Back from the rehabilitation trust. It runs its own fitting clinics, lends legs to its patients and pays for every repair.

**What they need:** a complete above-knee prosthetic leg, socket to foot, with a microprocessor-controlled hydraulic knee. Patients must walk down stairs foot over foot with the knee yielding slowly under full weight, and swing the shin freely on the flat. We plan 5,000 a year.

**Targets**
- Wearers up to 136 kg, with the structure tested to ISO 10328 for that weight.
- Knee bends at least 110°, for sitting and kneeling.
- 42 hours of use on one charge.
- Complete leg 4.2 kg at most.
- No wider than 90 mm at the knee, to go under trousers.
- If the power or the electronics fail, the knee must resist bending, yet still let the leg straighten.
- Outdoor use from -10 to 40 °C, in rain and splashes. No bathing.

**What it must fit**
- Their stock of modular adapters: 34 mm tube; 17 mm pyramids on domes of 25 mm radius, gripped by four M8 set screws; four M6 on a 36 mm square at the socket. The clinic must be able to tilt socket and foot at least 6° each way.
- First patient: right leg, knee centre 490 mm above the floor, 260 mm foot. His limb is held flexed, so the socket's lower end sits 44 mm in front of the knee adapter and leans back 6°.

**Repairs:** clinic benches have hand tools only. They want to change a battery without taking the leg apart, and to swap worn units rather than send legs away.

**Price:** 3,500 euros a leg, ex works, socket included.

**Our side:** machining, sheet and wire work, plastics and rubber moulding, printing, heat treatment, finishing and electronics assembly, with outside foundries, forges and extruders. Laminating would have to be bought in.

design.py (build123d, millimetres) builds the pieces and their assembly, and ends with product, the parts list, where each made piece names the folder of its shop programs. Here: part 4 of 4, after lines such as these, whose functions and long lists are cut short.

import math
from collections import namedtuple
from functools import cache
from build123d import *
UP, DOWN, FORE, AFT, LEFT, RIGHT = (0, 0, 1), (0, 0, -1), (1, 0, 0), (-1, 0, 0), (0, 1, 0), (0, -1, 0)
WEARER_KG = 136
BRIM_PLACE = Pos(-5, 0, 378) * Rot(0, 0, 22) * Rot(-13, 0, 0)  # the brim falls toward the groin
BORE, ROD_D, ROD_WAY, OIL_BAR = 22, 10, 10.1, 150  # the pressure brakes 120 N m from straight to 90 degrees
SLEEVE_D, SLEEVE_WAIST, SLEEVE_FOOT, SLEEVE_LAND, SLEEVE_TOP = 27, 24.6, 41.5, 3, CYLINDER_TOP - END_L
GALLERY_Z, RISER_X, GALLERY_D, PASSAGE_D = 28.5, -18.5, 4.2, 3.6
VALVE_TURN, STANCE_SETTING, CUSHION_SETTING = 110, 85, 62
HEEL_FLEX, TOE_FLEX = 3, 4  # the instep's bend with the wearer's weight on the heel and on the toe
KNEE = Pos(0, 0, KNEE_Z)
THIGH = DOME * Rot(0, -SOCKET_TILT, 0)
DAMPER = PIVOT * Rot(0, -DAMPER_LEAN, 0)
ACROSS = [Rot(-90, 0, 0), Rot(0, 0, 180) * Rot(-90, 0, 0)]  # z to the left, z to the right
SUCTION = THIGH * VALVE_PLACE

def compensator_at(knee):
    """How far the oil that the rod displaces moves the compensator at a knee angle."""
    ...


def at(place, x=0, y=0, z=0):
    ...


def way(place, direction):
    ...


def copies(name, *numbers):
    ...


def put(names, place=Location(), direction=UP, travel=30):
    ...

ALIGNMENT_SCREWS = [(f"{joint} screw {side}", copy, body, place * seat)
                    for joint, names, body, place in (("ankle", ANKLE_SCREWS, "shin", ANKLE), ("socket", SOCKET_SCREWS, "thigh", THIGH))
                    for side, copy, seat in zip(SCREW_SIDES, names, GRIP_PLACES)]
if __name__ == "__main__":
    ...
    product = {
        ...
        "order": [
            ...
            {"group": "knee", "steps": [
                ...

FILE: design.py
                *[put(f"{name}-{n}", across) for n, across in zip((1, 2), ACROSS) for name in ("Pivot screw", "Battery pad", "Axis cap")]]},
            put("@knee", travel=60), put(copies("Pinch screw", 1, 2), KNEE, LEFT),
            {"group": "socket", "steps": [
                {"put": ["Socket anchor-1"]}, put("Outer socket-1", THIGH), put("End plate-1", THIGH, travel=350), put("End screw-1", THIGH, travel=350),
                {"group": "inner socket", "steps": [
                    {"put": ["Valve seat-1"]}, put("Socket seal-1", SUCTION), {"put": ["Inner socket-1"], "path": [way(SUCTION, (0, 0, 15)), way(THIGH, (0, 0, -320))]}]},
                put("@inner socket", THIGH, travel=350), put("Suction valve-1", SUCTION),
                put("Offset plate-1", THIGH, DOWN), put(copies("Anchor screw", 1, 2, 3, 4), THIGH, DOWN), put("Socket receiver-1", THIGH, DOWN), put("Pinch screw-3", THIGH, LEFT)]},
            put("@socket", THIGH),
            *[put(copy, place) for _, copy, _, place in ALIGNMENT_SCREWS[4:]],
        ],
        "show": [
            {"move": {"knee": knee, "foot flexure": roll, "flexion valve": flexion, "extension valve": extension, "compensator": compensator_at(knee),
                      **{f"ankle alignment.{turn}": 0 for turn in ("tilt", "lean", "turn")}}, "seconds": seconds}
            for knee, roll, flexion, extension, seconds in (
                (15, -HEEL_FLEX, 0, 0, 0.6), (0, TOE_FLEX, -STANCE_SETTING, 0, 0.6), (62, 0, -STANCE_SETTING, 0, 0.8), (0, 0, 0, CUSHION_SETTING, 0.8),
                (110, 0, 0, 0, 1.8), (0, 0, 0, 0, 1.4))],
        "tools": [{"on": "Inner socket-1", "at": at(THIGH * BRIM_PLACE), "payload_kg": WEARER_KG}],  # the wearer's seat
        "carries": [{"on": ["Socket receiver-1"], "newtons": round(WEARER_KG * 9.81)}],  # the weight enters by the socket, which the hip steadies
        "balances": True,
        "spec": {
            "grams": 3400,
            "volts": 3.7, "run_hours": 42,
            "loads": [{"in": "Cylinder-1", "bar": OIL_BAR}],
            # Only the flexion valve can shut its way; the extension valve's stays open between its stops
            "flows": [{"of": "oil", "bar": OIL_BAR, "in": at(DAMPER, x=ROD_D / 2 + 2, z=SLEEVE_FOOT), "out": at(DAMPER, z=GALLERY_Z),
                       "open": {"flexion valve": -STANCE_SETTING}, "shut": {"flexion valve": VALVE_TURN - STANCE_SETTING}, "bore": 1.5}],
        },
    }
